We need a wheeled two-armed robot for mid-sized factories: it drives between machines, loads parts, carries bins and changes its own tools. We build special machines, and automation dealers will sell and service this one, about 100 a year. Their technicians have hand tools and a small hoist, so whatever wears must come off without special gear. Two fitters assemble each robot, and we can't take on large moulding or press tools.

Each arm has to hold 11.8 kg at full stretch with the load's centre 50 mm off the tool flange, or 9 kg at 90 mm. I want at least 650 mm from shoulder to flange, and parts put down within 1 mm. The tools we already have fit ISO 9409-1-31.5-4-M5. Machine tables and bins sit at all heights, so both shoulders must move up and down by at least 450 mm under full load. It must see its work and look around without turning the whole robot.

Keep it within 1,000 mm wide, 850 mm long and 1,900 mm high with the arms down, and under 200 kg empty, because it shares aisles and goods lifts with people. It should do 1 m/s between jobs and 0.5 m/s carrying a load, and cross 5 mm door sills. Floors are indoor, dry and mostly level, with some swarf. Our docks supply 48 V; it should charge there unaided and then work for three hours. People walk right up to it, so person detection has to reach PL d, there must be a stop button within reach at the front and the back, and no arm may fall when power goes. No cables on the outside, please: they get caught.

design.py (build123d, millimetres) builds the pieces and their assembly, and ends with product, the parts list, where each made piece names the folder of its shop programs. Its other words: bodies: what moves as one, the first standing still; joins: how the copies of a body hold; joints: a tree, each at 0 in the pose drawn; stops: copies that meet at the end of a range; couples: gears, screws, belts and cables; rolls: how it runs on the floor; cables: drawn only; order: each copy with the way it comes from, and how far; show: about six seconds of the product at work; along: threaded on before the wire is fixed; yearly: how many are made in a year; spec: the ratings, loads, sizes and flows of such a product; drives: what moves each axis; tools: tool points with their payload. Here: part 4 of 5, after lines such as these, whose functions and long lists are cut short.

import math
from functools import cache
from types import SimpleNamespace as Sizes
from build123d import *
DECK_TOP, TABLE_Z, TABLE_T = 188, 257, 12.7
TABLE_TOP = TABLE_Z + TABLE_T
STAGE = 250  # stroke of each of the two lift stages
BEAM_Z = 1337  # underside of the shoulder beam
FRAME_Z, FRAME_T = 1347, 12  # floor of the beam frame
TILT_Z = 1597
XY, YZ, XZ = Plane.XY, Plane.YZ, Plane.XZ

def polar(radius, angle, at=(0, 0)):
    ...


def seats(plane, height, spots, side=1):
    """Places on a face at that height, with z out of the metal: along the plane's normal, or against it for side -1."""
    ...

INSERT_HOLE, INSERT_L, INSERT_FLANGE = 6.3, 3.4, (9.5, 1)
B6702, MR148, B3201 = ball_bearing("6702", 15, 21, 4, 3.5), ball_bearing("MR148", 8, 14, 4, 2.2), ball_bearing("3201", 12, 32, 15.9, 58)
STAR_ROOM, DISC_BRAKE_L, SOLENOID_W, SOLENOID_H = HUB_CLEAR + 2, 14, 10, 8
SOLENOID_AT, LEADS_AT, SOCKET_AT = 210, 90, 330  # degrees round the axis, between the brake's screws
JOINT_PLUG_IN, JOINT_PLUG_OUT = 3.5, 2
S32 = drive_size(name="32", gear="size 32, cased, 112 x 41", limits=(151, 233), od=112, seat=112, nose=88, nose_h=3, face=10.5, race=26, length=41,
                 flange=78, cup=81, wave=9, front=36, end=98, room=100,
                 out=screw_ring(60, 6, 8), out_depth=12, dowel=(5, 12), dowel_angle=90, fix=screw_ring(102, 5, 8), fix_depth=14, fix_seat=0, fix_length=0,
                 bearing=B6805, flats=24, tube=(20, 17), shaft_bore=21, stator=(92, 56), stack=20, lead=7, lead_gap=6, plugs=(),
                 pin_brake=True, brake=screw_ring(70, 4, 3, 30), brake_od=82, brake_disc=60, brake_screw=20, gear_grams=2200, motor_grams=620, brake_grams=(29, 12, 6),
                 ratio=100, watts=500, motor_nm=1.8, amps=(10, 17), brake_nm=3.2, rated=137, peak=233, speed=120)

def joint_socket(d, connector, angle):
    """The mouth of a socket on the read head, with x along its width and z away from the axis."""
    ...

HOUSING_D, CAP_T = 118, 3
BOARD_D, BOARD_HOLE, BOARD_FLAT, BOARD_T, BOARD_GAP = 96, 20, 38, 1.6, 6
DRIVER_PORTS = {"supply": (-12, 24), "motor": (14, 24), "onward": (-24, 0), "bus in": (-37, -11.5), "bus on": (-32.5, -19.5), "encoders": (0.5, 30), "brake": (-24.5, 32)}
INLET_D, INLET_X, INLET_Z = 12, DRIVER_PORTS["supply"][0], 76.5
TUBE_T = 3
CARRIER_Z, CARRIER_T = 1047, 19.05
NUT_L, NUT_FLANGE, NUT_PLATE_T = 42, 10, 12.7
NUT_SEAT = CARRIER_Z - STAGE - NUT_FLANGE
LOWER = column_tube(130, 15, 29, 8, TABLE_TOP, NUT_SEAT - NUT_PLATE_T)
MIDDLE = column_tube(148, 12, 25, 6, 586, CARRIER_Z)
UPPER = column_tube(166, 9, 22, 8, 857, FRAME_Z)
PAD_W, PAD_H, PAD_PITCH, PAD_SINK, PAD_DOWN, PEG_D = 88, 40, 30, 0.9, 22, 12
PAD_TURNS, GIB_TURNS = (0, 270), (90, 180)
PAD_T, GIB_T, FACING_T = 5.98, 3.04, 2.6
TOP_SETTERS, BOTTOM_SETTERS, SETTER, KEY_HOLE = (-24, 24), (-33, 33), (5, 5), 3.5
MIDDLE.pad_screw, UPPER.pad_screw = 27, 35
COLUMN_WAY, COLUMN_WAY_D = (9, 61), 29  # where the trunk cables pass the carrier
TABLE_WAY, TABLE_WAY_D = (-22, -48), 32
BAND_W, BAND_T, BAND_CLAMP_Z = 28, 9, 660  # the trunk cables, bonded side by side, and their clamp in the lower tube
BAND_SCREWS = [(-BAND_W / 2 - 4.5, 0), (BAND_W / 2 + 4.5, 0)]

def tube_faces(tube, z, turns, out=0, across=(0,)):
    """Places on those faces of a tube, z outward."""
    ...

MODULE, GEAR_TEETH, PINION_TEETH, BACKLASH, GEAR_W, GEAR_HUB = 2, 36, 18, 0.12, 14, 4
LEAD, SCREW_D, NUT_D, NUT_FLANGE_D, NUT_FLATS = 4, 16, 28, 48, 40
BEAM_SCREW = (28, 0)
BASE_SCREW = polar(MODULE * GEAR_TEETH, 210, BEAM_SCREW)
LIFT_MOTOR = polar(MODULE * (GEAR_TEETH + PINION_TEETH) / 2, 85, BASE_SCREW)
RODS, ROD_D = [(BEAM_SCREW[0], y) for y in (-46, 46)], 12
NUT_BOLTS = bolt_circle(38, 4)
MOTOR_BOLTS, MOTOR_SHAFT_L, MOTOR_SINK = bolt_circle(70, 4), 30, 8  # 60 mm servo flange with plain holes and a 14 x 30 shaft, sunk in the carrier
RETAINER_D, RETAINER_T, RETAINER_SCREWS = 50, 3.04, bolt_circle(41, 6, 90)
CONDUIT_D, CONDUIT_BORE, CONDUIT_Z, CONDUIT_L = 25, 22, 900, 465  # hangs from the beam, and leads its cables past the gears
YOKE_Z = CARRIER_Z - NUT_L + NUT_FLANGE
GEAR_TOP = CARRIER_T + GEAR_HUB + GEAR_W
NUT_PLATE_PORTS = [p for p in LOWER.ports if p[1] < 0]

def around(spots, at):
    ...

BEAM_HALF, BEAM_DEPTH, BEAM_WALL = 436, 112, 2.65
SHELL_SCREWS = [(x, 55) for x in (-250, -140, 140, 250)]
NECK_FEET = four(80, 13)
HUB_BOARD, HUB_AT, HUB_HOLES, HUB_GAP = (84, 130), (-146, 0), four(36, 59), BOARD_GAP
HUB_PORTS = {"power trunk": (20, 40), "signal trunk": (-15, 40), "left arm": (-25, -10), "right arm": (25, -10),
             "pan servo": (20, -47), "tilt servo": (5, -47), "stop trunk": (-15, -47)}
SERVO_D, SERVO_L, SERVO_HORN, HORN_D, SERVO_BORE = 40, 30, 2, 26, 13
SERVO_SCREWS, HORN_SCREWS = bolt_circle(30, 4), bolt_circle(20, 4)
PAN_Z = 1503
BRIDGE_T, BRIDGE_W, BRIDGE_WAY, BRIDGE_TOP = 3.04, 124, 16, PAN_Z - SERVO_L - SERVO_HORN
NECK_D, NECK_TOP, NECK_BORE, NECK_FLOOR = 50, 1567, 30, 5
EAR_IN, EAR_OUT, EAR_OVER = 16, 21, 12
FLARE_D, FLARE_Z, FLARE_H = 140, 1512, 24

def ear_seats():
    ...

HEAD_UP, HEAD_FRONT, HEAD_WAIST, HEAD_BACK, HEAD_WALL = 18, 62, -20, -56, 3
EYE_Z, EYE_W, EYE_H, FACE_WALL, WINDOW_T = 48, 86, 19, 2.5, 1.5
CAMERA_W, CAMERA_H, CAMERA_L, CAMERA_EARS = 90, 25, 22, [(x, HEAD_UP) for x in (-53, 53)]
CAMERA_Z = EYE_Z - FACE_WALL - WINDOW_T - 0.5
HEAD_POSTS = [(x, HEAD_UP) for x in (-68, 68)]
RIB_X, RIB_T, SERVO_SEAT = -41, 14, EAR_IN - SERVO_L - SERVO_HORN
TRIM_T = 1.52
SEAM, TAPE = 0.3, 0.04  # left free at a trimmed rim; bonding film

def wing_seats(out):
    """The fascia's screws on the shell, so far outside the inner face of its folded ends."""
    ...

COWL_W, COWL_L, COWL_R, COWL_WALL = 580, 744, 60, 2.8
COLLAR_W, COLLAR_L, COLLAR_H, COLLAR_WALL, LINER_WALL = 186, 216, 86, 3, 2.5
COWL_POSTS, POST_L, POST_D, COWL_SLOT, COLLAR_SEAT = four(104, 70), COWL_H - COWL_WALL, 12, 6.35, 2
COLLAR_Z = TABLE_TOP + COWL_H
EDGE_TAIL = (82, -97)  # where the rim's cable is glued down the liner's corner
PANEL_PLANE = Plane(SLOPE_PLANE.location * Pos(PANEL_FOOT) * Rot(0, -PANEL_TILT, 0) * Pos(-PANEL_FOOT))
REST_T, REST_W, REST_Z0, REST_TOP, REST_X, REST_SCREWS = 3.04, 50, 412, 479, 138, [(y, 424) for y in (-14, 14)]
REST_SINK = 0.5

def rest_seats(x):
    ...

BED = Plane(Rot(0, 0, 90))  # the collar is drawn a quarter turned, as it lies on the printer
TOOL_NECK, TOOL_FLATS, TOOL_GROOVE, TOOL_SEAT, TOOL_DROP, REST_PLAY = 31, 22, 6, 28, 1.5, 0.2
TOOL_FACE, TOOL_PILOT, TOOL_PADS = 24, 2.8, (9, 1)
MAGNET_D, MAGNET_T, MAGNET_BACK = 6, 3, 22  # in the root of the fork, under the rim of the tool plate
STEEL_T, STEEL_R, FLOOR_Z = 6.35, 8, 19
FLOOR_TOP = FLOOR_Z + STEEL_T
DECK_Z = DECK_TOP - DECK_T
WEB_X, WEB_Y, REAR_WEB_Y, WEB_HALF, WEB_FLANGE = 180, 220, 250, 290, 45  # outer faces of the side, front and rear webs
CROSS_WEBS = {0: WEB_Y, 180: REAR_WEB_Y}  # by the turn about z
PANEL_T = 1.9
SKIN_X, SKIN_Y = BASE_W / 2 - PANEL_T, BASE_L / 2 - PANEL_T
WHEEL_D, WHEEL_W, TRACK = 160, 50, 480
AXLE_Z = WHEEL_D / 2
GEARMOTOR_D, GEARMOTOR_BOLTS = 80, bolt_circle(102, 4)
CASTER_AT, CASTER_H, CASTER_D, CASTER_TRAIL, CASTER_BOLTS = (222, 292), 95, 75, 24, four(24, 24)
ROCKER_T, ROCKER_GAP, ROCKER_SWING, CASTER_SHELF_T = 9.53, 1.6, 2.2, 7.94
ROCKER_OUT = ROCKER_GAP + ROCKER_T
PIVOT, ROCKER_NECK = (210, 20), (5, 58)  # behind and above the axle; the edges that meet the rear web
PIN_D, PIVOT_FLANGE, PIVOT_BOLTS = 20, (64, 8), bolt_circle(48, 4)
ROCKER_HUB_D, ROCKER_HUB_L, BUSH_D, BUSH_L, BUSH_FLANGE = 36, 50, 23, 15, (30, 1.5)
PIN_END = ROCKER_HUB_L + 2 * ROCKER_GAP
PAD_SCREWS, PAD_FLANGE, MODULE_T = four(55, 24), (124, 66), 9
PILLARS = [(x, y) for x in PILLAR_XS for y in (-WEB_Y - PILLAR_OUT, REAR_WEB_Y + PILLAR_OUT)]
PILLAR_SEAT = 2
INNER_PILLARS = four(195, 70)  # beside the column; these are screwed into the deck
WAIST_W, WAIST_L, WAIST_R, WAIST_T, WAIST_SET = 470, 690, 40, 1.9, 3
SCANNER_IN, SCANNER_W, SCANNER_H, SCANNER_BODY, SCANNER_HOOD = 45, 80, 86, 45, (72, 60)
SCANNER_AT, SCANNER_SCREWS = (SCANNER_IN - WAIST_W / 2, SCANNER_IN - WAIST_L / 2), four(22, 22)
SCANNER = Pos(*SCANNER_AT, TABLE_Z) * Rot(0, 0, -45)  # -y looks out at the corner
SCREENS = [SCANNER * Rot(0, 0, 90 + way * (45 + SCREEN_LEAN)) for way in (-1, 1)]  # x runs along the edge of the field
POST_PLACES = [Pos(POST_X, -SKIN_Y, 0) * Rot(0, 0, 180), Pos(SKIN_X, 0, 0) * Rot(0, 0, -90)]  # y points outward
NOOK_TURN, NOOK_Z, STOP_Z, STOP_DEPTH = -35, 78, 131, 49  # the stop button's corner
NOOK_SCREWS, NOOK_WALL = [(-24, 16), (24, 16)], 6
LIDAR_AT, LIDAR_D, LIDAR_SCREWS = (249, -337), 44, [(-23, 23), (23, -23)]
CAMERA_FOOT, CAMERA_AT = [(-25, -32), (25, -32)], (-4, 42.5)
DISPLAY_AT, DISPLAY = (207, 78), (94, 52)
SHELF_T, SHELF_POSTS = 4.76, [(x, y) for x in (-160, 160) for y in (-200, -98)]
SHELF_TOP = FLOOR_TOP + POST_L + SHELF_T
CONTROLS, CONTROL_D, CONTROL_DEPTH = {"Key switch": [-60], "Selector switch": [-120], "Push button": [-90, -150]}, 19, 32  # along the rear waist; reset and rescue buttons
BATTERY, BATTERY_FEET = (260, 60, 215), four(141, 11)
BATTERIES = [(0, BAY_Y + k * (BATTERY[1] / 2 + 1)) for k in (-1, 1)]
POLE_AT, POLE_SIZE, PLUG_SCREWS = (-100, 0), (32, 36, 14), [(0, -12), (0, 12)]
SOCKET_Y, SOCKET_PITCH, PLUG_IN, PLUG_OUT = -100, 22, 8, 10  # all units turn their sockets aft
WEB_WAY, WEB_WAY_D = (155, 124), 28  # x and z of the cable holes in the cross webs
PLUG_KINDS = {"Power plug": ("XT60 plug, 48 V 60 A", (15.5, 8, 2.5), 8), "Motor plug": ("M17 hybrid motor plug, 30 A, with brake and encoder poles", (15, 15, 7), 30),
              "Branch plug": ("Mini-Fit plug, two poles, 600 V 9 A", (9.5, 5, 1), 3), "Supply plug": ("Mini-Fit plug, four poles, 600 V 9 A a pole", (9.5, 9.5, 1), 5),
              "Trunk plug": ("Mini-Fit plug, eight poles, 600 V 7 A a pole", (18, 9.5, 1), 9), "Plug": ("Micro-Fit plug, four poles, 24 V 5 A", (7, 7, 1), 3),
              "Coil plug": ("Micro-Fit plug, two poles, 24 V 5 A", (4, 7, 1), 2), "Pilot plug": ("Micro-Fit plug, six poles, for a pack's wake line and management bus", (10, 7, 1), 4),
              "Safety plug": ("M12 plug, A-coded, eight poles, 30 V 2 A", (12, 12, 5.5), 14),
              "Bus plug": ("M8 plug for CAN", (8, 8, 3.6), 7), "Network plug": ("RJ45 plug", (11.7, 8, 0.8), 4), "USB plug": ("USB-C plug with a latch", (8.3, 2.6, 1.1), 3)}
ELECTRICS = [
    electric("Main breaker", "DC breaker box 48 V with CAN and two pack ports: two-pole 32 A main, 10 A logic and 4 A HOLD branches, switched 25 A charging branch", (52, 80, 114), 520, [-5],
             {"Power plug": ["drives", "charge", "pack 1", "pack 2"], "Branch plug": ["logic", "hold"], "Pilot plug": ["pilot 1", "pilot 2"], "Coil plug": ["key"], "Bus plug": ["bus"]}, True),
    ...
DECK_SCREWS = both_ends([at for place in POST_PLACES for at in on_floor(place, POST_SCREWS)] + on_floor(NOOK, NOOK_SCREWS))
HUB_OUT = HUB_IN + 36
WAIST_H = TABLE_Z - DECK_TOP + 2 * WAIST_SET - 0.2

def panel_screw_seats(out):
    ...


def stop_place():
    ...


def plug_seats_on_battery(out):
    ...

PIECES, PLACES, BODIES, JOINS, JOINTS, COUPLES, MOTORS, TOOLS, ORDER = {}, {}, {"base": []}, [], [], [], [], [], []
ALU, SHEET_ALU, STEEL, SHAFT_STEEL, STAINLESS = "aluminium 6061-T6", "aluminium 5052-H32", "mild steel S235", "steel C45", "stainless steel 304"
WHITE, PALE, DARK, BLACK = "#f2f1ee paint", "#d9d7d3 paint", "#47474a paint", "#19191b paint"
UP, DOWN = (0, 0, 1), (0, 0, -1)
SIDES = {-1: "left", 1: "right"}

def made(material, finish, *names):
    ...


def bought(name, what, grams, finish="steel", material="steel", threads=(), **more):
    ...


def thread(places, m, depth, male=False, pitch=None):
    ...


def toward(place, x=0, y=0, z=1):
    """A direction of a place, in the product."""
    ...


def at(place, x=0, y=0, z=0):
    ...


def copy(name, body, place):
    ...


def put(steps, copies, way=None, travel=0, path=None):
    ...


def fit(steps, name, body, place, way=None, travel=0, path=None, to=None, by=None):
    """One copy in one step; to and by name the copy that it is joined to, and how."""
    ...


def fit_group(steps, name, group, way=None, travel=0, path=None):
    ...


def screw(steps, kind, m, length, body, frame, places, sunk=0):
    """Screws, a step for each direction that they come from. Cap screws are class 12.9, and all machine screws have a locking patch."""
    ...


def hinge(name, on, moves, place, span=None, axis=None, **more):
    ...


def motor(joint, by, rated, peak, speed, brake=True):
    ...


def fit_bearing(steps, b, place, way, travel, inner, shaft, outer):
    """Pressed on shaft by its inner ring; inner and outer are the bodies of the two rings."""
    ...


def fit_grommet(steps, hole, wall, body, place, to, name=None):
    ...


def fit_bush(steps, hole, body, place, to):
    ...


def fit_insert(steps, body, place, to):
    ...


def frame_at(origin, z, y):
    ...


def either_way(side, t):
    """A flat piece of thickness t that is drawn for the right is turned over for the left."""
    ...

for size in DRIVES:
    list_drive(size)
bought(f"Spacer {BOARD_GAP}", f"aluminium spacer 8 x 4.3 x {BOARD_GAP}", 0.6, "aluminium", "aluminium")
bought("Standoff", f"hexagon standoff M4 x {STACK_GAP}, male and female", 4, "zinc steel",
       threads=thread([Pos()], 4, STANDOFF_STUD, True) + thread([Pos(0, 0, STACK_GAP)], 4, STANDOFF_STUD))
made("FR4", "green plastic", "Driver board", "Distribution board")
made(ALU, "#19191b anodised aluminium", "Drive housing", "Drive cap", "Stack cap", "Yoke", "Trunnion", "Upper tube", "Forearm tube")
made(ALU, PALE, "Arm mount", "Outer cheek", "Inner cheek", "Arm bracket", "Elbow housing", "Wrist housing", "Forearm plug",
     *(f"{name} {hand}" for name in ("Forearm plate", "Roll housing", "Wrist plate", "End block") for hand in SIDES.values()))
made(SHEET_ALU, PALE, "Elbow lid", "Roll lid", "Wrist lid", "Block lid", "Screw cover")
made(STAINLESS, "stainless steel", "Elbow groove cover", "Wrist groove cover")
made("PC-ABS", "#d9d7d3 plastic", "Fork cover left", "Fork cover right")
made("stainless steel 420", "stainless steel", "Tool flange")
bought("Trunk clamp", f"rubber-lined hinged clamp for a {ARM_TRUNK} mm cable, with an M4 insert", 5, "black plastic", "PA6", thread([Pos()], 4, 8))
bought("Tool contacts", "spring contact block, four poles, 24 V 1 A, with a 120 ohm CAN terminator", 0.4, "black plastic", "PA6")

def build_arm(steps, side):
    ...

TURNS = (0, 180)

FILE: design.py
WHEELS, PLUGS, STOPS = [], {}, []
made(STEEL, DARK, "Floor plate", "Cross web", "Rear web", "Side web", "Caster bracket", "Pad bracket", "Rocker", "Caster shelf")
made(SHAFT_STEEL, "zinc steel", "Rocker pin")
made(ALU, DARK, "Deck", "Table")
made(ALU, "aluminium", "Pillar", "Spacer post", "Rocker hub")
made(SHEET_ALU, DARK, "Waist", "Rear waist", "Screen", "Cowl panel")
made(SHEET_ALU, WHITE, "Stop panel", "Window panel", "Fascia", "Chest plate")
made(SHEET_ALU, "aluminium", "Shelf", "Neck bridge")
made("aluminium 6063-T6", DARK, "Post")
made("PETG", DARK, "Collar liner")
made("PA12", DARK, "Neck flare", "Head face")
made("PA12", BLACK, "Stop nook")
made("PETG", WHITE, "Collar")
made("PA12", WHITE, "Head shell")
made("ABS", "#f2f1ee plastic", "Cowl")
made("ABS", "#47474a plastic", "Beam shell")
made(STEEL, BLACK, "Tool rest")
for name, grams, finish in (("plate", 170, "zinc steel"), ("fork", 230, "zinc steel"), ("wheel", 180, "black plastic")):
    bought(f"Caster {name}", f"swivel castor {CASTER_D} mm, polyurethane, 120 kg", grams, finish)
bought("Rocker bush", f"flanged polymer plain bush {PIN_D} x {BUSH_D} x {BUSH_L}", 3, "dark grey plastic", "acetal (POM)")
GEARMOTOR = "brushless servo motor 48 V 400 W with 20:1 planetary gear, brake and encoder"
bought("Gearmotor", GEARMOTOR, 4300, BLACK)
bought("Gearmotor shaft", GEARMOTOR, 450, threads=thread(seats(XY, HUB_OUT - 0.5, [(0, 0)]), 8, 20))
bought("Drive wheel", f"polyurethane drive wheel {WHEEL_D} x {WHEEL_W}, iron hub, keyed bore 20", 3000, "black rubber", "cast iron")
bought("Wheel washer", "washer 8.4 x 30 x 3", 15)
bought("Battery", "LiFePO4 battery pack 48 V 15 Ah for parallel use, with 40 A fuse, BMS protection, thermistor, wake input and data port", 7000, BLACK, threads=thread(plug_seats_on_battery(0), 3, 8))
bought("Battery plug", "polarised battery plug with two 50 A poles and six signal contacts", 25, "#d06020 plastic", "PC")
for kind, (what, _, grams) in PLUG_KINDS.items():
    bought(kind, what, grams, "black plastic", "PA6")
for name, what in (("Key switch", "key switch"), ("Selector switch", "selector switch, three positions,"), ("Push button", "momentary push button, two contacts,")):
    bought(name, f"{what} {CONTROL_D} mm, 24 V", 25, "stainless steel", threads=thread([Pos()], CONTROL_D, 14, True, 1))
bought("Control nut", f"panel nut M{CONTROL_D} x 1", 3, threads=thread([Pos(0, 0, -WAIST_T)], CONTROL_D, 3, False, 1))
STOP = "emergency stop button 22 mm, 40 mm head, two normally closed contacts, 24 V"
bought("Stop button", STOP, 35, "#e2502a plastic", "PA6", thread([Pos(0, 0, 0)], 22, 16, True, 1))
bought("Stop contacts", STOP, 40, "black plastic", "PA6", thread([Pos(0, 0, -NOOK_WALL)], 22, 14, False, 1))
bought("Lidar", "3D dome lidar 24 V 7 W", 265, "#101012 plastic", "PC")
bought("Safety scanner", f"safety laser scanner PL d, 275 degrees, 3 m protective field, 24 V 4 W, {SCANNER_W} x {SCANNER_W} x {SCANNER_H}", 600, "#101012 plastic", "aluminium",
       thread(seats(XY, 0, SCANNER_SCREWS), 5, 9))
bought("Safety edge", "miniature pressure-sensitive safety edge, ISO 13856-2, made up as a frame with its 8k2 end resistor", 40, "#47474a plastic", "rubber EPDM")
bought("Base camera", "stereo depth camera 5 V with foot", 90, "black plastic", "aluminium")
bought("Display", "touch display 4 inch, USB", 110, "#060607 plastic", "glass")
bought("Charging pad", "charging contact plate 48 V 20 A", 180, "#060607 plastic", "PA6")
for unit in ELECTRICS:
    bought(unit.name, unit.what, unit.grams, "aluminium" if unit.fins else "dark grey plastic", "aluminium" if unit.fins else "PA6")


def axle_frame(side, out=0):
    """z outward from the side web's outer face, y up; aft is +x on the right and -x on the left."""
    return frame_at((side * (WEB_X + out), 0, AXLE_Z), (side, 0, 0), UP)


def side_plate(side, start, t):
    return axle_frame(side, start) * either_way(side, t)


def window_frame(turn):
    return Rot(0, 0, turn) * XZ.offset(SKIN_Y).location * Pos(*DISPLAY_AT)


def fit_caster(steps, k, body, place):
    axle = place * Pos(0, CASTER_TRAIL, CASTER_D / 2) * Rot(0, 90, 0)
    put(steps, [copy("Caster plate", body, place), copy("Caster fork", f"caster fork {k}", place), wheel := copy("Caster wheel", f"caster wheel {k}", axle)], DOWN, 110)
    screw(steps, "Cap", 6, 10, body, place, seats(XY, CASTER_H - 4, CASTER_BOLTS, -1))
    hinge(f"caster swivel {k}", body, f"caster fork {k}", place * Pos(0, 0, CASTER_H - 12))
    hinge(f"caster wheel {k}", f"caster fork {k}", f"caster wheel {k}", axle)
    WHEELS.append([f"caster wheel {k}", wheel])

def build_rocker(steps, side, rear_web):
    hand, out, inboard = SIDES[side], (side, 0, 0), (-side, 0, 0)
    body, wheel, axle, pivot = f"{hand} rocker", f"{hand} wheel", axle_frame(side, ROCKER_OUT), axle_frame(side) * Pos(side * PIVOT[0], PIVOT[1])
    caster, rocker = Pos(side * CASTER_AT[0], CASTER_AT[1]), []
    fit(steps, "Rocker pin", "base", pivot, inboard, PIN_END + 15)
    screw(steps, "Sunk", 6, 14, "base", pivot, seats(XY, -STEEL_T - PIVOT_FLANGE[1], PIVOT_BOLTS, -1))
    plate = fit(rocker, "Rocker", body, side_plate(side, ROCKER_GAP, ROCKER_T))
    fit(rocker, "Caster shelf", body, caster * Pos(0, 0, CASTER_H) * Rot(0, 0, 90 - 90 * side), DOWN, 20, to=plate, by="weld")
    hub = fit(rocker, "Rocker hub", body, pivot, out, 20)
    screw(rocker, "Cap", 6, 16, body, pivot, seats(XY, ROCKER_OUT + PIVOT_FLANGE[1], PIVOT_BOLTS))
    for mouth in seats(XY, ROCKER_GAP, [(0, 0)]) + seats(XY, ROCKER_GAP + ROCKER_HUB_L, [(0, 0)], -1):
        fit(rocker, "Rocker bush", body, pivot * mouth, toward(pivot * mouth, z=-1), BUSH_L + 5, to=hub, by="press")
    fit_group(steps, body, rocker, out, 130)
    fit(steps, "Wheel washer", "base", pivot * Pos(0, 0, PIN_END), out, 20)
    screw(steps, "Cap", 8, 20, "base", pivot, seats(XY, PIN_END + 3, [(0, 0)]))
    hinge(body, "base", body, pivot * Pos(0, 0, PIN_END / 2), (-ROCKER_SWING, ROCKER_SWING), (1, 0, 0), holds_by="load")
    STOPS.extend({"joint": body, "at": way * ROCKER_SWING, "between": [plate, rear_web]} for way in (-1, 1))

    fit_caster(steps, 3 + (side > 0), body, caster)
    put(steps, unit := [copy("Gearmotor", body, axle), copy("Gearmotor shaft", wheel, axle)], out, 290)
    screw(steps, "Cap", 6, 18, body, axle, seats(XY, 10, GEARMOTOR_BOLTS))
    WHEELS.append([wheel, fit(steps, "Drive wheel", wheel, axle, out, 90)])
    fit(steps, "Wheel washer", wheel, axle * Pos(0, 0, HUB_OUT), out, 50)
    screw(steps, "Cap", 8, 20, wheel, axle, seats(XY, HUB_OUT + 3, [(0, 0)]))
    hinge(wheel, body, wheel, axle, axis=(1, 0, 0))
    motor(wheel, unit, 20, 40, 860)


def build_chassis(steps):
    """Stitch-welded in a jig, then coated."""
    floor, crosses = fit(steps, "Floor plate", "base", Pos(0, 0, FLOOR_Z)), []
    webs = [fit(steps, "Side web", "base", side_plate(side, -STEEL_T, STEEL_T), UP, 20, to=floor, by="weld") for side in SIDES]
    for turn, name in zip(TURNS, ("Cross web", "Rear web")):
        end = Rot(0, 0, turn)
        crosses.append(fit(steps, name, "base", end * Plane((0, STEEL_T - CROSS_WEBS[turn], FLOOR_TOP), x_dir=UP, z_dir=(0, -1, 0)).location, toward(end, y=-1, z=0), 180, to=floor, by="weld"))
        JOINS.extend([crosses[-1], web, "weld"] for web in webs)
    for side in SIDES:
        fit(steps, "Caster bracket", "base", Pos(side * CASTER_AT[0], -WEB_Y, CASTER_H) * Rot(0, 0, 180), (0, -1, 0), 170, to=crosses[0], by="weld")
    fit(steps, "Pad bracket", "base", window_frame(180) * Pos(0, 0, -MODULE_T - STEEL_T), UP, 20, to=floor, by="weld")
    for turn, cross in zip(TURNS, crosses):
        for side in SIDES:
            fit_grommet(steps, WEB_WAY_D, STEEL_T, "base", Rot(0, 0, turn) * Pos(side * WEB_WAY[0], -CROSS_WEBS[turn], WEB_WAY[1]) * Rot(-90, 0, 0), cross)
    for k, side in enumerate(SIDES, 1):
        fit_caster(steps, k, "base", Pos(side * CASTER_AT[0], -CASTER_AT[1]))
    for side in SIDES:
        build_rocker(steps, side, crosses[1])
    fit(steps, "Charging pad", "base", window_frame(180), (0, 1, 0), 20)
    screw(steps, "Cap", 4, 10, "base", window_frame(180), seats(XY, -4.2, PAD_SCREWS))


def fit_electrics(steps, shelf):
    units = [(unit, Pos(*spot, unit.z)) for unit in ELECTRICS if unit.shelf == shelf for spot in unit.spots]
    cases, plugs = [fit(steps, unit.name, "base", place, UP, 160) for unit, place in units], []
    screw(steps, "Cap", 4, 8, "base", Pos(), [place * p for unit, place in units for p in seats(XY, 3, unit.feet)])
    for case, (unit, place) in zip(cases, units):
        for port, socket in unit.sockets.items():
            PLUGS[case, port] = place * socket
            plugs.append(copy(unit.kinds[port], "base", place * socket))
            JOINS.append([plugs[-1], case, "press"])  # pushed in and held by a latch that isn't drawn
    put(steps, plugs, path=[[0, 20, 0], [0, 0, 160]])


def camera_frame(turn):
    return Rot(0, 0, turn) * Pos(CAMERA_AT[0], 1 - SKIN_Y, CAMERA_AT[1]) * XZ.location


def waist_frame(turn):
    return Rot(0, 0, turn) * frame_at((0, -WAIST_L / 2, DECK_TOP - WAIST_SET), (0, 1, 0), UP)


def control_frame(x):
    return waist_frame(180) * Pos(x, WAIST_H / 2) * Rot(0, 180, 0)


def build_base(steps):
    build_chassis(steps)
    fit_electrics(steps, False)
    put(steps, [copy("Spacer post", "base", p) for p in seats(XY, FLOOR_TOP, SHELF_POSTS)], UP, 160)
    screw(steps, "Button", 4, 16, "base", Pos(), seats(XY, FLOOR_Z, SHELF_POSTS, -1))
    fit(steps, "Shelf", "base", Pos(0, 0, SHELF_TOP - SHELF_T), UP, 80)
    screw(steps, "Cap", 4, 12, "base", Pos(), seats(XY, SHELF_TOP, SHELF_POSTS))
    fit_electrics(steps, True)
    for battery in (Pos(*pack, FLOOR_TOP) for pack in BATTERIES):
        fit(steps, "Battery", "base", battery, UP, 260)
        screw(steps, "Cap", 6, 10, "base", battery, seats(XY, 4, BATTERY_FEET))
        fit(steps, "Battery plug", "base", battery * Pos(*POLE_AT, BATTERY[2]), UP, 40)
        screw(steps, "Cap", 3, 20, "base", battery, plug_seats_on_battery(POLE_SIZE[2]))

    top = []
    fit(top, "Deck", "base", Pos(0, 0, DECK_Z))
    for turn in TURNS:
        end = Rot(0, 0, turn)
        fit(steps, "Base camera", "base", camera_frame(turn), UP, 160)
        screw(steps, "Cap", 4, 10, "base", camera_frame(turn), seats(XZ, CAMERA_AT[1] - FLOOR_TOP - 5, CAMERA_FOOT, -1))
        fit(top, "Lidar", "base", end * Pos(*LIDAR_AT, DECK_Z), DOWN, 50)
        screw(top, "Cap", 4, 10, "base", end, seats(XY, DECK_Z - 4, around(LIDAR_SCREWS, LIDAR_AT), -1))
    fit_group(steps, "deck", top, UP, 110)
    for turn in TURNS:
        end, nook = Rot(0, 0, turn), []
        for place in POST_PLACES:
            fit(steps, "Post", "base", end * place, toward(end * place, y=1, z=0), 40)
        fit(nook, "Stop nook", "base", end)
        fit(nook, "Stop button", "base", end * stop_place(), toward(end * stop_place()), 40)
        fit(nook, "Stop contacts", "base", end * stop_place(), toward(end * stop_place(), z=-1), 40)
        fit_group(steps, f"stop {turn}", nook, toward(end * stop_place()), 110)
    screw(steps, "Tapping", 4.2, 19, "base", Pos(), seats(XY, DECK_TOP - 11, DECK_SCREWS))
    front, rear = (Rot(0, 0, turn) * XZ.offset(SKIN_Y).location for turn in TURNS)
    for face in (front, rear):
        fit(steps, "Stop panel", "base", face, toward(face, x=-1), 60)
    panel = []
    fit(panel, "Display", "base", window_frame(0), toward(front, z=-1), 20, to=fit(panel, "Window panel", "base", front), by="glue")
    fit_group(steps, "front panel", panel, toward(front, x=1), 60)
    fit(steps, "Window panel", "base", rear, path=[toward(rear, z=3), toward(rear, 45, 0, 45)])
    screw(steps, "Button", 3, 6, "base", Pos(), [Rot(0, 0, turn) * place * p for turn in TURNS for place in POST_PLACES for p in panel_screw_seats(PANEL_T)])
    put(steps, [copy("Pillar", "base", p) for p in seats(XY, DECK_TOP - PILLAR_SEAT, PILLARS + INNER_PILLARS)], UP, 80)
    fit(steps, "Waist", "base", waist_frame(0), UP, 80)
    waist = []
    fit(waist, "Rear waist", "base", waist_frame(180))
    for name, x in ((name, x) for name, xs in CONTROLS.items() for x in xs):
        fit(waist, name, "base", control_frame(x), (0, 1, 0), CONTROL_DEPTH + 5)
        fit(waist, "Control nut", "base", control_frame(x), (0, -1, 0), CONTROL_DEPTH + 5)
    fit_group(steps, "rear waist", waist, UP, 100)
    upright = Pos(0, WAIST_T / 2, DECK_TOP - WAIST_SET - TABLE_Z) * XZ.location
    put(steps, [copy("Screen", "base", Rot(0, 0, turn) * place * upright) for turn in TURNS for place in SCREENS], UP, 80)


# ---------------------------------------------------------------- the column
made("aluminium 6063-T6", "#9a9896 anodised aluminium", "Lower column", "Middle column", "Upper column")
made("acetal (POM)", "white plastic", "Top pad", "Bottom pad", "Top facing", "Bottom facing")
made(ALU, "aluminium", "Nut plate", "Nut yoke", "Carrier", "Beam frame")
made(SHAFT_STEEL, "steel", "Lift gear", "Lift pinion", "Push rod")
made(STEEL, "zinc steel", "Retainer", "Gib")
made(ALU, "aluminium", "Cable conduit")
BALL_SCREW = f"ball screw {SCREW_D} x {LEAD} with flanged nut, machined end and stop washer"
bought("Ball screw", BALL_SCREW, 480, threads=thread([Pos(0, 0, GEAR_TOP + 7)], 12, 7, True, 1))
bought("Ball nut", BALL_SCREW, 200)
bought("Lock nut", "precision lock nut M12 x 1 with set screw", 14, "blackened steel", threads=thread([Pos(0, 0, 7)], 12, 7, pitch=1))
bought("Gear key", "parallel key DIN 6885 A 4 x 4 x 12", 1.5)
LIFT_SERVO = "servo motor 60 mm, 48 V 400 W, 1.27 N m, with brake and absolute encoder"
bought("Lift motor", LIFT_SERVO, 1620, BLACK)
bought("Lift motor shaft", LIFT_SERVO, 180)
PIECES["Magnet"] = {"bought": f"MAGNET {MAGNET_D}x{MAGNET_T}"}
bought("Tool coupling", "magnetic quick-change tool plate for an ISO 9409 flange, with driving pin", 180, "blackened steel")
bought("Tool pads", "target disc for a four-pole spring contact block", 0.1, "green plastic", "FR4")
bought("Probe bit", "locating probe", 90)
bought("Driver bit", "socket driver bit", 60)
bought("Band clamp", f"rubber-lined clamp for a {BAND_W} x {BAND_T} flat cable, with M3 inserts", 7, "black plastic", "PA6", thread(seats(XY, 0, BAND_SCREWS, -1), 3, 8))


def fit_top_pads(steps, tube, body):
    z = tube.top - PAD_DOWN
    for place in tube_faces(tube, z, PAD_TURNS):
        fit(steps, "Top pad", body, place, toward(place), 20)
    screw(steps, "Sunk", 3, 8, body, Pos(), tube_faces(tube, z, PAD_TURNS, PAD_T - PAD_SINK, (-PAD_PITCH, PAD_PITCH)))
    for k, place in enumerate(tube_faces(tube, z, GIB_TURNS), 1):
        gib, back = [], place * Pos(0, 0, PAD_T - FACING_T)
        facing = fit(gib, "Top facing", body, back, toward(place), 15, to=fit(gib, "Gib", body, back * Pos(0, 0, -GIB_T)), by="press")
        fit_group(steps, f"{body} top gib {k}", gib, toward(place), 20)
        JOINS.append([facing, "Lower column-1" if tube is LOWER else "Middle column-1", "press"])
    screw(steps, "Set", *SETTER, body, Pos(), tube_faces(tube, z, GIB_TURNS, SETTER[1], TOP_SETTERS))


def fit_bottom_pads(steps, tube, body):
    z = tube.bottom + tube.pad_screw
    for k, place in enumerate(tube_faces(tube, z, PAD_TURNS, -TUBE_T - PAD_T), 1):
        slider = []
        fit_insert(slider, body, place * Pos(0, 0, PAD_T - INSERT_L), fit(slider, "Bottom pad", body, place))
        fit_group(steps, f"{body} pad {k}", slider, path=[[0, 0, -65], toward(place, z=230)])
    for k, place in enumerate(tube_faces(tube, z, GIB_TURNS, FACING_T - TUBE_T - PAD_T), 1):
        gib = []
        fit(gib, "Bottom facing", body, place * Rot(0, 180, 0), toward(place, z=-1), 15, to=fit(gib, "Gib", body, place), by="press")
        fit_group(steps, f"{body} bottom gib {k}", gib, path=[[0, 0, -65], toward(place, z=230)])
    screw(steps, "Set", *SETTER, body, Pos(), tube_faces(tube, z, GIB_TURNS, FACING_T + GIB_T + SETTER[1] - TUBE_T - PAD_T, BOTTOM_SETTERS))
    screw(steps, "Button", 4, 8, body, Pos(), tube_faces(tube, z, PAD_TURNS + GIB_TURNS))


def build_cowl(steps):
    for turn in TURNS:
        foot, half = Rot(0, 0, turn) * Pos(0, 0, TABLE_TOP), []
        fit(half, "Cowl panel", "base", foot * PANEL_PLANE.location * Pos(0, 0, TAPE), toward(foot, y=-1), 40, to=fit(half, "Cowl", "base", foot), by="glue")
        fit_group(steps, f"cowl {turn}", half, toward(foot, y=-1, z=0), COWL_L / 2 + 20)
    collar, top = [], Pos(0, 0, COLLAR_Z)
    shell = fit(collar, "Collar", "base", top * BED.location.inverse())
    liner = fit(collar, "Collar liner", "base", top, UP, 100, to=shell, by="glue")
    fit(collar, "Safety edge", "base", top, UP, 80, to=liner, by="glue")
    rests = [fit(collar, "Tool rest", "base", Rot(0, 0, turn) * Plane((COLLAR_W / 2, 0, REST_Z0), x_dir=UP, z_dir=(1, 0, 0)).location, toward(Rot(0, 0, turn), 1, 0, 0), 30) for turn in TURNS]
    screw(collar, "Sunk", 3, 8, "base", top, rest_seats(COLLAR_W / 2 - COLLAR_WALL - LINER_WALL + REST_SINK))
    fit_group(steps, "collar", collar, UP, 440)
    screw(steps, "Cap", 4, 12, "base", top, seats(XY, COLLAR_SEAT, COWL_POSTS))
    return rests


def park_tools(steps, rests):
    for side, rest, bit in zip((1, -1), rests, ("Driver bit", "Probe bit")):
        place, tool = Pos(side * REST_X, 0, REST_TOP), []
        magnet = fit(steps, "Magnet", "base", place * Pos(-side * MAGNET_BACK, 0, -MAGNET_T), UP, 10, to=rest, by="glue")
        coupling = fit(tool, "Tool coupling", "base", place)
        fit(tool, "Tool pads", "base", place * Pos(0, 0, TOOL_FACE + TOOL_PILOT), UP, 10, to=coupling, by="glue")
        fit(tool, bit, "base", place, DOWN, 20, to=coupling, by="press")
        fit_group(steps, bit.lower(), tool, path=[[0, 0, TOOL_DROP + 0.7], [side * 55, 0, 0]])
        JOINS.append([coupling, magnet, "magnet"])


def build_column(steps):
    foot = []
    fit_grommet(foot, TABLE_WAY_D, TABLE_T, "base", Pos(*TABLE_WAY, TABLE_Z), name="Table grommet", to=fit(foot, "Table", "base", Pos(0, 0, TABLE_Z)))
    for scanner in (Rot(0, 0, turn) * SCANNER for turn in TURNS):
        fit(foot, "Safety scanner", "base", scanner, DOWN, 20)
        screw(foot, "Cap", 5, 20, "base", scanner, seats(XY, TABLE_T, SCANNER_SCREWS))
    fit(foot, "Lower column", "base", Pos(0, 0, LOWER.bottom), UP, 20)
    screw(foot, "Cap", 8, 30, "base", Pos(), seats(XY, TABLE_Z, LOWER.ports, -1))
    put(foot, [copy("Spacer post", "base", p) for p in seats(XY, TABLE_TOP, COWL_POSTS)], UP, 20)
    screw(foot, "Cap", 4, 20, "base", Pos(), seats(XY, TABLE_Z, COWL_POSTS, -1))
    clamp = frame_at((COLUMN_WAY[0], TUBE_T - LOWER.deep, BAND_CLAMP_Z), (0, 1, 0), UP)
    fit(foot, "Band clamp", "base", clamp, path=[[0, 10, 0], [0, 0, 140]])
    screw(foot, "Button", 3, 8, "base", clamp, seats(XY, -TUBE_T, BAND_SCREWS, -1))
    fit_group(steps, "column foot", foot, UP, SCANNER_H + 30)
    screw(steps, "Cap", 6, 110, "base", Pos(), seats(XY, TABLE_TOP, PILLARS))
    screw(steps, "Cap", 6, 90, "base", Pos(), seats(XY, TABLE_TOP, INNER_PILLARS))
    rests = build_cowl(steps)
    fit_top_pads(steps, LOWER, "base")

    shafts = {"base screw": Pos(*BASE_SCREW, CARRIER_Z) * Rot(0, 0, 5), "beam screw": Pos(*BEAM_SCREW, CARRIER_Z)}
    fit(steps, "Nut plate", "base", Pos(0, 0, LOWER.top), UP, 20)
    screw(steps, "Cap", 8, 30, "base", Pos(), seats(XY, NUT_SEAT, NUT_PLATE_PORTS))
    seat = Pos(*BASE_SCREW, NUT_SEAT)
    put(steps, climber := [copy("Ball screw", "base screw", shafts["base screw"]), copy("Ball nut", "base", seat)], UP, 60)
    screw(steps, "Cap", 5, 16, "base", seat, seats(XY, NUT_FLANGE - 5.5, NUT_BOLTS))
    fit(steps, "Middle column", "middle", Pos(0, 0, MIDDLE.bottom), UP, 520)
    fit_bottom_pads(steps, MIDDLE, "middle")

    drive, seat, top = [], Pos(*BEAM_SCREW, YOKE_Z), Pos(0, 0, CARRIER_Z)
    flange = seat * Rot(180, 0, 0) * Rot(0, 0, 90)
    put(drive, lifter := [copy("Ball screw", "beam screw", shafts["beam screw"]), copy("Ball nut", "beam", flange)])
    fit(drive, "Nut yoke", "beam", seat, UP, 90)
    screw(drive, "Cap", 5, 16, "beam", flange, seats(XY, NUT_FLANGE - 5.5, NUT_BOLTS))
    put(drive, [copy("Push rod", "beam", p) for p in seats(XY, YOKE_Z + NUT_PLATE_T, RODS)], UP, 80)
    screw(drive, "Cap", 6, 25, "beam", Pos(), seats(XY, YOKE_Z, RODS, -1))
    carrier = fit(drive, "Carrier", "middle", top, UP, 310)
    servo, face = [], top * Pos(*LIFT_MOTOR, MOTOR_SINK)
    spindle = face * Rot(0, 0, 15)
    put(servo, unit := [copy("Lift motor", "middle", face), copy("Lift motor shaft", "lift rotor", spindle)])
    pinion = fit(servo, "Lift pinion", "lift rotor", spindle * Pos(0, 0, MOTOR_SHAFT_L - GEAR_W - 2), UP, 25, to=unit[1], by="press")
    fit_group(drive, "lift servo", servo, DOWN, 350)
    screw(drive, "Cap", 5, 20, "middle", face, seats(XY, -10, MOTOR_BOLTS, -1))
    fit_group(steps, "lift drive", drive, UP, 360)
    screw(steps, "Cap", 6, 35, "middle", top, seats(XY, CARRIER_T, MIDDLE.ports))
    gears = []
    for (body, shaft), unit_pair in zip(shafts.items(), (climber, lifter)):
        square = Pos(shaft.position)
        fit_bearing(steps, B3201, square * Pos(0, 0, CARRIER_T - B3201.width), UP, 50, body, unit_pair[0], "middle")
        fit(steps, "Retainer", "middle", square * Pos(0, 0, CARRIER_T), UP, 35)
        screw(steps, "Sunk", 3, 10, "middle", square, seats(XY, CARRIER_T + RETAINER_T, RETAINER_SCREWS))
        fit(steps, "Gear key", body, shaft, path=[toward(shaft, 6, 0, 0), [0, 0, 30]], to=unit_pair[0], by="press")
    for body, shaft in shafts.items():
        gears.append(fit(steps, "Lift gear", body, shaft * Pos(0, 0, CARRIER_T), UP, 35))
        fit(steps, "Lock nut", body, shaft * Pos(0, 0, GEAR_TOP), UP, 15)
        hinge(body, "middle", body, shaft * Pos(0, 0, CARRIER_T / 2))
    hinge("lift rotor", "middle", "lift rotor", spindle)
    fit_top_pads(steps, MIDDLE, "middle")
    fit(steps, "Upper column", "beam", Pos(0, 0, UPPER.bottom), UP, 500)
    fit_bottom_pads(steps, UPPER, "beam")

    JOINTS.insert(0, {"name": "lift", "type": "slide", "on": "base", "moves": "middle", "at": [0, 0, 700], "axis": UP, "range": [-STAGE, 0],
                      "after": {f"{hand} J2": 60 for hand in SIDES.values()}})  # hanging arms would meet the cowl
    JOINTS.insert(1, {"name": "upper stage", "type": "slide", "on": "middle", "moves": "beam", "at": [0, 0, 950], "axis": UP, "range": [-STAGE, 0]})
    COUPLES.extend([{"follows": "base screw", "drive": "lift", "ratio": 360 / LEAD, "between": climber, "unit": True},
                    {"follows": "lift rotor", "drive": "base screw", "ratio": -GEAR_TEETH / PINION_TEETH, "between": [pinion, gears[0]]},
                    {"follows": "beam screw", "drive": "base screw", "ratio": -1, "between": gears[::-1]},
                    {"follows": "upper stage", "drive": "beam screw", "ratio": -LEAD / 360, "between": lifter[::-1], "unit": True}])
    STOPS.extend([{"joint": "lift", "at": -STAGE, "between": [carrier, climber[1]]}, {"joint": "lift", "at": 0, "between": climber},
                  {"joint": "upper stage", "at": 0, "between": [lifter[1], carrier]}, {"joint": "upper stage", "at": -STAGE, "between": lifter[::-1]}])
    motor("lift", unit, 3500, 7500, 37.5)  # on the middle tube; the beam gets half the force and twice the speed
    return rests


# ---------------------------------------------------------------- beam and head
SERVO = "hollow-shaft bus servo actuator 24 V 15 W, 2 N m"
bought("Servo case", SERVO, 95, BLACK, "aluminium", thread(seats(XY, -SERVO_L - SERVO_HORN, SERVO_SCREWS, -1), 3, 7))
bought("Servo horn", SERVO, 15, "aluminium", "aluminium", thread(seats(XY, 0, HORN_SCREWS), 3, 7))
bought("Head camera", "stereo depth camera 5 V 3 W", 75, "black plastic", "aluminium")
made("acrylic", "#060607 plastic", "Head window")
made(ALU, DARK, "Neck")
PAN, HEAD_FRAME = Pos(0, 0, PAN_Z), Pos(0, 0, TILT_Z) * XZ.location
TILT = HEAD_FRAME * YZ.offset(EAR_IN).location


def build_beam(steps):
    floor = Pos(0, 0, FRAME_Z + FRAME_T)
    frame, conduit = fit(steps, "Beam frame", "beam", Pos(0, 0, FRAME_Z), UP, 20), []
    tube = fit(conduit, "Cable conduit", "beam", Pos(*COLUMN_WAY, CONDUIT_Z))
    for mouth in seats(XY, CONDUIT_Z, [COLUMN_WAY]) + seats(XY, CONDUIT_Z + CONDUIT_L, [COLUMN_WAY], -1):
        fit_bush(conduit, CONDUIT_BORE, "beam", mouth, tube)
    fit_group(steps, "conduit", conduit, UP, CONDUIT_L + 10)
    JOINS.append([tube, frame, "glue"])
    screw(steps, "Cap", 8, 30, "beam", floor, seats(XY, 0, UPPER.ports))
    screw(steps, "Cap", 6, 25, "beam", floor, seats(XY, 0, RODS))
    hub = floor * Pos(*HUB_AT)
    put(steps, [copy(f"Spacer {HUB_GAP}", "beam", hub * p) for p in seats(XY, 0, HUB_HOLES)], UP, 60)
    fit(steps, "Distribution board", "beam", hub * Pos(0, 0, HUB_GAP), UP, 60)
    screw(steps, "Cap", 4, 16, "beam", hub, seats(XY, HUB_GAP + BOARD_T, HUB_HOLES))
    bridge = []
    under = Pos(0, 0, BRIDGE_TOP - BRIDGE_T)
    fit_bush(bridge, BRIDGE_WAY, "beam", under, fit(bridge, "Neck bridge", "beam", under))
    put(bridge, unit := [copy("Servo case", "beam", PAN), copy("Servo horn", "neck", PAN)], UP, 20)
    screw(bridge, "Cap", 3, 8, "beam", Pos(), seats(XY, BRIDGE_TOP - BRIDGE_T, SERVO_SCREWS, -1))
    fit_group(steps, "neck bridge", bridge, UP, 70)
    screw(steps, "Cap", 5, 12, "beam", floor, seats(XY, BRIDGE_T, NECK_FEET))
    hinge("head pan", "beam", "neck", PAN, (-90, 90))
    motor("head pan", unit, 2, 4, 90, False)


def close_beam(steps):
    for turn in TURNS:
        face, half = Rot(0, 0, turn) * Pos(0, 0, BEAM_Z) * XZ.location, []
        shell = fit(half, "Beam shell", "beam", face)
        for seat in wing_seats(-INSERT_L):
            fit_insert(half, "beam", face * seat, shell)
        fit_group(steps, f"shell {turn}", half, toward(face), 130)
        screw(steps, "Sunk", 4, 8, "beam", face, seats(XY, BEAM_DEPTH, SHELL_SCREWS))
        fit(steps, "Fascia", "beam", face * Pos(0, 0, BEAM_DEPTH + TAPE), toward(face), 130)
        screw(steps, "Button", 4, 6, "beam", face, wing_seats(TRIM_T))
        fit(steps, "Chest plate", "beam", face * Pos(0, 0, BEAM_DEPTH + TAPE), toward(face), 20, to=shell, by="glue")


def build_head(steps):
    neck = fit(steps, "Neck", "neck", PAN, UP, 100)
    screw(steps, "Cap", 3, 10, "neck", PAN, seats(XY, NECK_FLOOR, HORN_SCREWS))
    fit(steps, "Neck flare", "neck", Pos(0, 0, FLARE_Z), UP, 110, to=neck, by="glue")
    front, behind = [], toward(HEAD_FRAME, z=-1)
    face = fit(front, "Head face", "head", HEAD_FRAME)
    fit(front, "Head window", "head", HEAD_FRAME * Pos(0, HEAD_UP, EYE_Z - FACE_WALL - WINDOW_T), path=[[0, 5, 0], [0, 0, 60]], to=face, by="glue")
    fit(front, "Head camera", "head", HEAD_FRAME * Pos(0, 0, CAMERA_Z), UP, 60)
    screw(front, "Tapping", 2.9, 9.5, "head", HEAD_FRAME, seats(XY, CAMERA_Z - 9, CAMERA_EARS, -1))
    put(front, unit := [copy("Servo case", "head", TILT), copy("Servo horn", "neck", TILT)], behind, 90)
    screw(front, "Cap", 3, 10, "head", HEAD_FRAME, seats(YZ, SERVO_SEAT - 5, SERVO_SCREWS, -1), sunk=20)
    fit_group(steps, "head", front, UP, 60)
    screw(steps, "Cap", 3, 10, "neck", PAN, ear_seats())
    fit(steps, "Head shell", "head", HEAD_FRAME, behind, 130)
    screw(steps, "Tapping", 2.9, 9.5, "head", HEAD_FRAME, seats(XY, HEAD_BACK, HEAD_POSTS, -1))
    hinge("head tilt", "neck", "head", TILT, (-40, 40))
    motor("head tilt", unit, 2, 4, 90, False)


build_base(ORDER)
tool_rests = build_column(ORDER)
build_beam(ORDER)
for arm_side in SIDES:
    build_arm(ORDER, arm_side)
close_beam(ORDER)
build_head(ORDER)
park_tools(ORDER, tool_rests)


# ================================================================ cables
CABLES = []
POWER, SIGNAL = "orange rubber", "black rubber"


def run(body, place, *points):
    return [(body, Vector(at(place, *p))) for p in points]


def cable(d, finish, *runs):
    """Straight between its corners, and round each of them at up to four diameters' radius."""
    bodies, points = zip(*(corner for part in runs for corner in part))
    sides = [b - a for a, b in zip(points, points[1:])]
    tangents = [0, *(math.tan(math.radians(a.get_angle(b)) / 2) for a, b in zip(sides, sides[1:])), 0]
    radii = [min(4 * d, 0.99 * side.length / max(tangents[k] + tangents[k + 1], 1e-6)) for k, side in enumerate(sides)]
    reach = [t * min(radii[max(k - 1, 0):k + 1]) for k, t in enumerate(tangents)]
    through = []
    for k, side in enumerate(sides):
        way = side.normalized()
        for body, point in ((bodies[k], points[k] + way * reach[k]), (bodies[k + 1], points[k + 1] - way * reach[k + 1])):
            if not through or (point - Vector(through[-1][1])).length > 0.5:
                through.append([body, [round(v, 2) for v in point], [round(v, 4) for v in way]])
    CABLES.append({"d": d, "finish": finish, "through": through})


def plug(case, port, reach=24):
    return run("base", PLUGS[case, port], (0, 0, PLUG_OUT), (0, 0, PLUG_OUT + reach))


def into(case, port, reach=24):
    return plug(case, port, reach)[::-1]

def base_cables():
    here, (x, z) = Pos(), WEB_WAY
    for k, pack in enumerate(BATTERIES, 1):
        lane = -42 - 10 * k
        cable(8.5, POWER, run("base", Pos(*pack, FLOOR_TOP + BATTERY[2] + POLE_SIZE[2] / 2) * Pos(*POLE_AT), (-POLE_SIZE[0] / 2, 0, 0), (lane, 0, 0), (lane, 40 - pack[1], -10 * k)),
              into("Main breaker-1", f"pack {k}", 60 + 12 * k))
        cable(4.5, SIGNAL, run("base", Pos(*pack, FLOOR_TOP + BATTERY[2] + POLE_SIZE[2] / 2) * Pos(*POLE_AT), (POLE_SIZE[0] / 2, 0, 0), (25 + 5 * k, 0, 0), (25 + 5 * k, 80 - pack[1], -4), (25 + 5 * k, 30 - pack[1], -20)),
              into("Main breaker-1", f"pilot {k}", 40 + 6 * k))
    breaker, relay, wheels, lift = "Main breaker-1", "Safety relay-1", "Wheel controller-1", "Lift controller-1"
    for d, finish, start, end, reach in ((8.5, POWER, (breaker, "drives"), ("Contactor-1", "in"), 36), (8.5, POWER, ("Contactor-1", "out"), ("Contactor-2", "in"), 26),
                                         (8.5, POWER, ("Contactor-2", "out"), (wheels, "in"), 27), (8.5, POWER, (wheels, "out"), (lift, "in"), 36),
                                         (5.5, POWER, (breaker, "logic"), ("Converter-1", "in"), 18), (7, POWER, ("Converter-1", "relay"), (relay, "in"), 24),
                                         (4.5, POWER, (breaker, "hold"), (relay, "hold"), 30), (4, SIGNAL, (lift, "bus on"), (breaker, "bus"), 20),
                                         (4, POWER, ("Converter-1", "wheels"), (wheels, "logic"), 34), (4, POWER, ("Converter-1", "lift"), (lift, "logic"), 38),
                                         (4.5, POWER, ("Converter-1", "computer"), ("Computer-1", "in"), 16), (4, SIGNAL, (relay, "coil 1"), ("Contactor-1", "coil"), 13),
                                         (4, SIGNAL, (relay, "coil 2"), ("Contactor-2", "coil"), 18), (4, SIGNAL, ("Computer-1", "bus"), (wheels, "bus"), 14),
                                         (4, SIGNAL, (wheels, "bus on"), (lift, "bus"), 14), (4.5, SIGNAL, (relay, "computer"), ("Computer-1", "safety"), 42),
                                         (5, SIGNAL, (relay, "wheels"), (wheels, "stop"), 17), (5, SIGNAL, (relay, "lift"), (lift, "stop"), 22)):
        cable(d, finish, plug(*start, reach), into(*end, reach))
    for side, hand in SIDES.items():
        cable(9, POWER, plug(wheels, hand, 30), run("base", here, (side * 38, -35, 200)), run(f"{hand} rocker", here, (side * 38, 0, 200), (side * 38, 0, AXLE_Z + 35)))
    for turn, end in zip(TURNS, ("front", "rear")):
        place = Rot(0, 0, turn)
        web = CROSS_WEBS[turn]
        over = [(-web - 24, 0), (-web + 30, 0), *([(-100, 22), (20, 22)] if turn else [(-60, 0)])]  # the rear cables pass over the gearmotors
        way = lambda side, up, out=7: run("base", place, *((side * (x + out), y, z + up + rise) for y, rise in over))
        cable(5, SIGNAL, run("base", place, (LIDAR_AT[0] - 25, LIDAR_AT[1], DECK_Z - 11), (x, LIDAR_AT[1], DECK_Z - 11)), way(1, 5), into("Computer-1", f"{end} lidar", 40))
        cable(3.5, POWER, run("base", place, (LIDAR_AT[0] - 24, LIDAR_AT[1] + 7, DECK_Z - 11), (x, LIDAR_AT[1] + 7, DECK_Z - 11)), way(1, 0.5, 8.5),
              run("base", here, *([(-130, -56, z + 22)] if turn else [])), into("Converter-1", f"{end} lidar", 30))
        cable(5.5, SIGNAL, run("base", place * SCANNER, (0, SCANNER_W / 2, -25), (0, SCANNER_W / 2 + 22, -25)), run("base", place, (-146, -200 if turn else -56, TABLE_Z - 32)),
              run("base", here, *([(146, -50, TABLE_Z - 32)] if turn else [])), into(relay, f"{end} scanner", 36))
        cable(4, SIGNAL, run("base", place, (0, -355, CAMERA_AT[1]), (0, -310, CAMERA_AT[1]), (-120, -305, z)), way(-1, -4), into("Computer-1", f"{end} camera", 50))
        cable(4, SIGNAL, run("base", place * stop_place(), (0, 0, -STOP_DEPTH), (0, 0, -STOP_DEPTH - 17)), run("base", place, (-196, -296, 152), (-x, -296, 152)), way(-1, 4),
              into(relay, f"{end} stop", 30))
        window = lambda half: run("base", place, (DISPLAY_AT[0] - half, 5 - SKIN_Y, DISPLAY_AT[1]), (124, 5 - SKIN_Y, DISPLAY_AT[1]), (124, -310, z))
        if turn == 0:
            cable(4, SIGNAL, window(DISPLAY[0] / 2 + 7), way(1, -4), into("Computer-1", "display", 60))
        else:
            cable(9, POWER, window(PAD_FLANGE[0] / 2), way(1, -3, -1), into(breaker, "charge", 44))
    for k, (name, at_x) in enumerate(sorted(((name, at_x) for name, xs in CONTROLS.items() for at_x in xs), key=lambda control: control[1])):
        lane, level = -152 + 5 * k, 206 - 4 * k
        cable(3, SIGNAL, run("base", control_frame(at_x), (0, 0, -CONTROL_DEPTH), (0, 0, -CONTROL_DEPTH - 13)), run("base", here, (lane, 298, level), (lane, -20, level)),
              into(breaker, "key", 50) if name == "Key switch" else into(relay, "buttons", 34))
    cable(3, SIGNAL, run("base", Pos(*EDGE_TAIL, COLLAR_Z), (2.5, -2.5, COLLAR_H - 6), (0, 0, COLLAR_H - 9), (0, 0, TABLE_Z - COLLAR_Z - 25)), into(relay, "edge", 42))


def through_table(case, port, reach, spot):
    x, y = around([spot], TABLE_WAY)[0]
    return plug(case, port, reach) + run("base", Pos(), (x, y, TABLE_Z - 40 + spot[0]), (x, y, TABLE_TOP + 20))


def coil(centre, radius, start, turns, z0, z1, bodies):
    """A retractile length of cable, which takes up the lift's stroke; bodies: each with the height from which it carries the coil."""
    count = 6 * turns - 1
    heights = [z0 + (z1 - z0) * k / count for k in range(count + 1)]
    return [(max((b for b in bodies if bodies[b] <= z), key=bodies.get), Vector(*polar(radius, start + 60 * k, centre), z)) for k, z in enumerate(heights)]


def hub(x, y, up=4):
    return HUB_AT[0] + x, HUB_AT[1] + y, FRAME_Z + FRAME_T + HUB_GAP + BOARD_T + up


def hub_lead(port, rise):
    return run("beam", Pos(), hub(*HUB_PORTS[port], 0), hub(*HUB_PORTS[port], rise))


def trunk(start, in_table, across, in_conduit):
    """From the base up a corner of the lower tube, over into the clamp, and through a hanging loop to the beam.
    The loop rolls with the middle tube, at half the beam's speed, so the band bends only to its 67 mm radius."""
    x, front, rear, centre = COLUMN_WAY[0] + across, TUBE_T + BAND_T / 2 - LOWER.deep, COLUMN_WAY[1], BAND_CLAMP_Z - 55
    riser, mouth, radius = around([in_table], (-32, -62))[0], around([in_conduit], COLUMN_WAY)[0], (rear - front) / 2
    loop_corners = [(x, *polar(radius / math.cos(math.radians(15)), angle, (front + radius, centre))) for angle in range(195, 360, 30)]
    return (through_table(*start, 34, in_table) + run("base", Pos(), (*riser, TABLE_TOP + 80), (*riser, BAND_CLAMP_Z + 60), (x, front, BAND_CLAMP_Z + 60), (x, front, BAND_CLAMP_Z - 20))
            + run("middle", Pos(), *loop_corners) + run("beam", Pos(), (x, rear, CONDUIT_Z - 40), (*mouth, CONDUIT_Z - 8), (*mouth, CONDUIT_Z + CONDUIT_L + 8)))


def beam_cables():
    for d, finish, start, in_table, across, in_conduit, port, rise in ((8.5, POWER, ("Lift controller-1", "trunk"), (-4, -4.5), 9.5, (5, 0), "power trunk", 50),
                                                                       (7.5, POWER, ("Safety relay-1", "trunk"), (-6, 3.5), 1.5, (-2.5, 4.3), "stop trunk", 85),
                                                                       (6.5, SIGNAL, ("Computer-1", "trunk"), (4, -3), -5.5, (-1.5, -5.5), "signal trunk", 70)):
        (x, y), z = around([in_conduit], COLUMN_WAY)[0], hub(0, 0, rise)[2]
        cable(d, finish, trunk(start, in_table, across, in_conduit), run("beam", Pos(), (x, y, z), (-BRIDGE_W / 2 - 20, y, z)), hub_lead(port, rise)[::-1])
    turns = coil((LIFT_MOTOR[0] - 3.5, LIFT_MOTOR[1]), 22, 290, 10, TABLE_TOP + 50, CARRIER_Z - 215, {"base": 0, "middle": 600})
    cable(7, POWER, through_table("Lift controller-1", "motor", 40, (6, 8)), turns, run("middle", Pos(*LIFT_MOTOR, CARRIER_Z + MOTOR_SINK), (0, 0, -180), (0, 0, -150)))
    cable(3, SIGNAL, hub_lead("pan servo", 118), run("beam", PAN, (-50, 0, -18), (-SERVO_D / 2, 0, -18)))
    neck = lambda x: run("beam", PAN, (x, 0, -70), (x, 0, -25)) + run("neck", PAN, (x, 0, 20), (x, 0, 52), (x, 14, 70)) + run("head", HEAD_FRAME, (x, -22, -38))
    cable(3, SIGNAL, hub_lead("tilt servo", 45), run("beam", PAN, (-3, -45, -90)), neck(-3), run("head", HEAD_FRAME, (-3, -8, -42), (-3, 0, -SERVO_D / 2)))
    cable(5, SIGNAL, trunk(("Computer-1", "head camera"), (1, 3), -11.3, (-6.7, -1.4)), run("beam", PAN, (2, COLUMN_WAY[1], -105)), neck(2),
          run("head", HEAD_FRAME, (2, 28, -38), (2, 28, CAMERA_Z - CAMERA_L)))


def drive_leads(d, body, place):
    """The short leads of stator, brake and encoder: to the driver board on J1 and J2, to the read head's socket elsewhere."""
    y, edge, up = d.lead_y, d.lead_y - d.lead / 2 - 0.2, d.head1 + BOARD_GAP + BOARD_T
    coil_end = (*polar(d.room / 2 - 6, SOLENOID_AT - 9), d.wall1 + 4) if d.pin_brake else (-4, edge, d.wall1 + DISC_BRAKE_L / 2)
    if d is S32:
        socket = lambda port: [(*DRIVER_PORTS[port], up + 3), (*DRIVER_PORTS[port], up + 9), (DRIVER_PORTS[port][0], 41, up + 9), (0.8 * DRIVER_PORTS[port][0], 42, d.head1 + 1)]
        leads = [(4, POWER, [(DRIVER_PORTS["motor"][0], BOARD_FLAT, up + 2.6), (DRIVER_PORTS["motor"][0], 50, up + 2.6), (6, 49, d.head1), (0, y, d.head1), (0, y, d.motor1)]),
                 (1.5, SIGNAL, [*socket("brake"), (-44, 12, d.head0), coil_end]), (1.5, SIGNAL, [*socket("encoders"), (5, edge, d.head1 - 0.8)])]
    else:
        round_brake = [(*polar(d.brake_od / 2 + 3, angle), d.head0) for angle in (110, 150, 190)] if d.pin_brake else [(-4, y, d.head0)]
        leads = [(d.lead - 1, POWER, [(0, edge, d.head1 - 0.8), (0, y, d.head0), (0, y, d.motor1)]), (1, SIGNAL, [(-4, edge, d.head1 - 0.8), *round_brake, coil_end])]
    for size, finish, corners in leads:
        cable(size, finish, run(body, place, *corners))


def joint_lead(d, size, body, place, *feed):
    """A sleeve of loose cores, which part behind the read head for its two plugs. The crimped contacts are drawn through the hollow shafts
    first, and then snapped into the plugs."""
    parting, level = feed[-1][-1:], d.head1 + 3.2
    cable(size, POWER, *feed)
    for (connector, angle), finish in zip(d.sockets, (POWER, SIGNAL)):
        rim = d.tube[0] / 2 + connector.depth + JOINT_PLUG_OUT + 6.5
        over = run(body, place, (*polar(rim - 4, angle + 25), level)) if angle != LEADS_AT else []
        cable(connector.height, finish, parting, over, run(body, place * joint_socket(d, connector, angle), (0, 0.6, JOINT_PLUG_OUT + 3.5), (0, 0, JOINT_PLUG_OUT)))
    drive_leads(d, body, place)


def bus_leads():
    """On each driver the 24 V, HOLD and CAN cores leave the supply cable for their own socket; behind J1 they go on, with the 48 V, into the shoulder's trunk."""
    for k, place in enumerate(PLACES["Driver board"], 1):
        body, top = next(name for name, held in BODIES.items() if f"Driver board-{k}" in held), place * Pos(0, 0, BOARD_T)
        socket = lambda port: run(body, top, (*DRIVER_PORTS[port], 9.5), (*DRIVER_PORTS[port], 3))
        cable(2.6, SIGNAL, run(body, top, (INLET_X, BOARD_FLAT, 3), (INLET_X - 6, BOARD_FLAT + 2, 9.5), (-34, 27, 9.5), (-43, 8, 9.5)), socket("bus in"))
        if body == "beam":
            cable(2.6, SIGNAL, socket("bus on")[::-1], run(body, top, (-24, -10, 9.5), (-2, -2, 9.5), (-2, -2, 2)))
            for y in (-1.2, 1.2):
                cable(2.2, POWER, run(body, top, (DRIVER_PORTS["onward"][0], y, 2.6), (-14, y, 2.6), (-8, y, 9), (1, y, 9), (1, y, 2)))


def board_inlet(body, place):
    """The sheath ends in the housing's wall; its two cores rise in the plug bay to the board's socket."""
    wall, socket = HOUSING_D / 2 - 4, S32.head1 + BOARD_GAP + BOARD_T + 2.6
    for x in (INLET_X - 1.2, INLET_X + 1.2):
        cable(2.2, POWER, run(body, place, (x, wall, INLET_Z), (x, wall - 4, INLET_Z), (x, wall - 4, socket), (x, BOARD_FLAT, socket)))
    return run(body, place, (INLET_X, HOUSING_D / 2 + 24, INLET_Z), (INLET_X, wall, INLET_Z))


# Loose PTFE cores of 0.7 to 1.3 mm in a braided sleeve, which flatten at a corner and share a joint's twist along the whole hollow shaft:
# three phases, two for the brake, four for the encoder, and in J6's four more for the tool. Each has its diameter and its place in the upper tube.
SLEEVES = {"J3": (6, 0, -3.3), "J4": (4, -4.2, 0.9), "J5": (4, 4.2, 0.9), "J6": (4.5, 0, 2.4)}
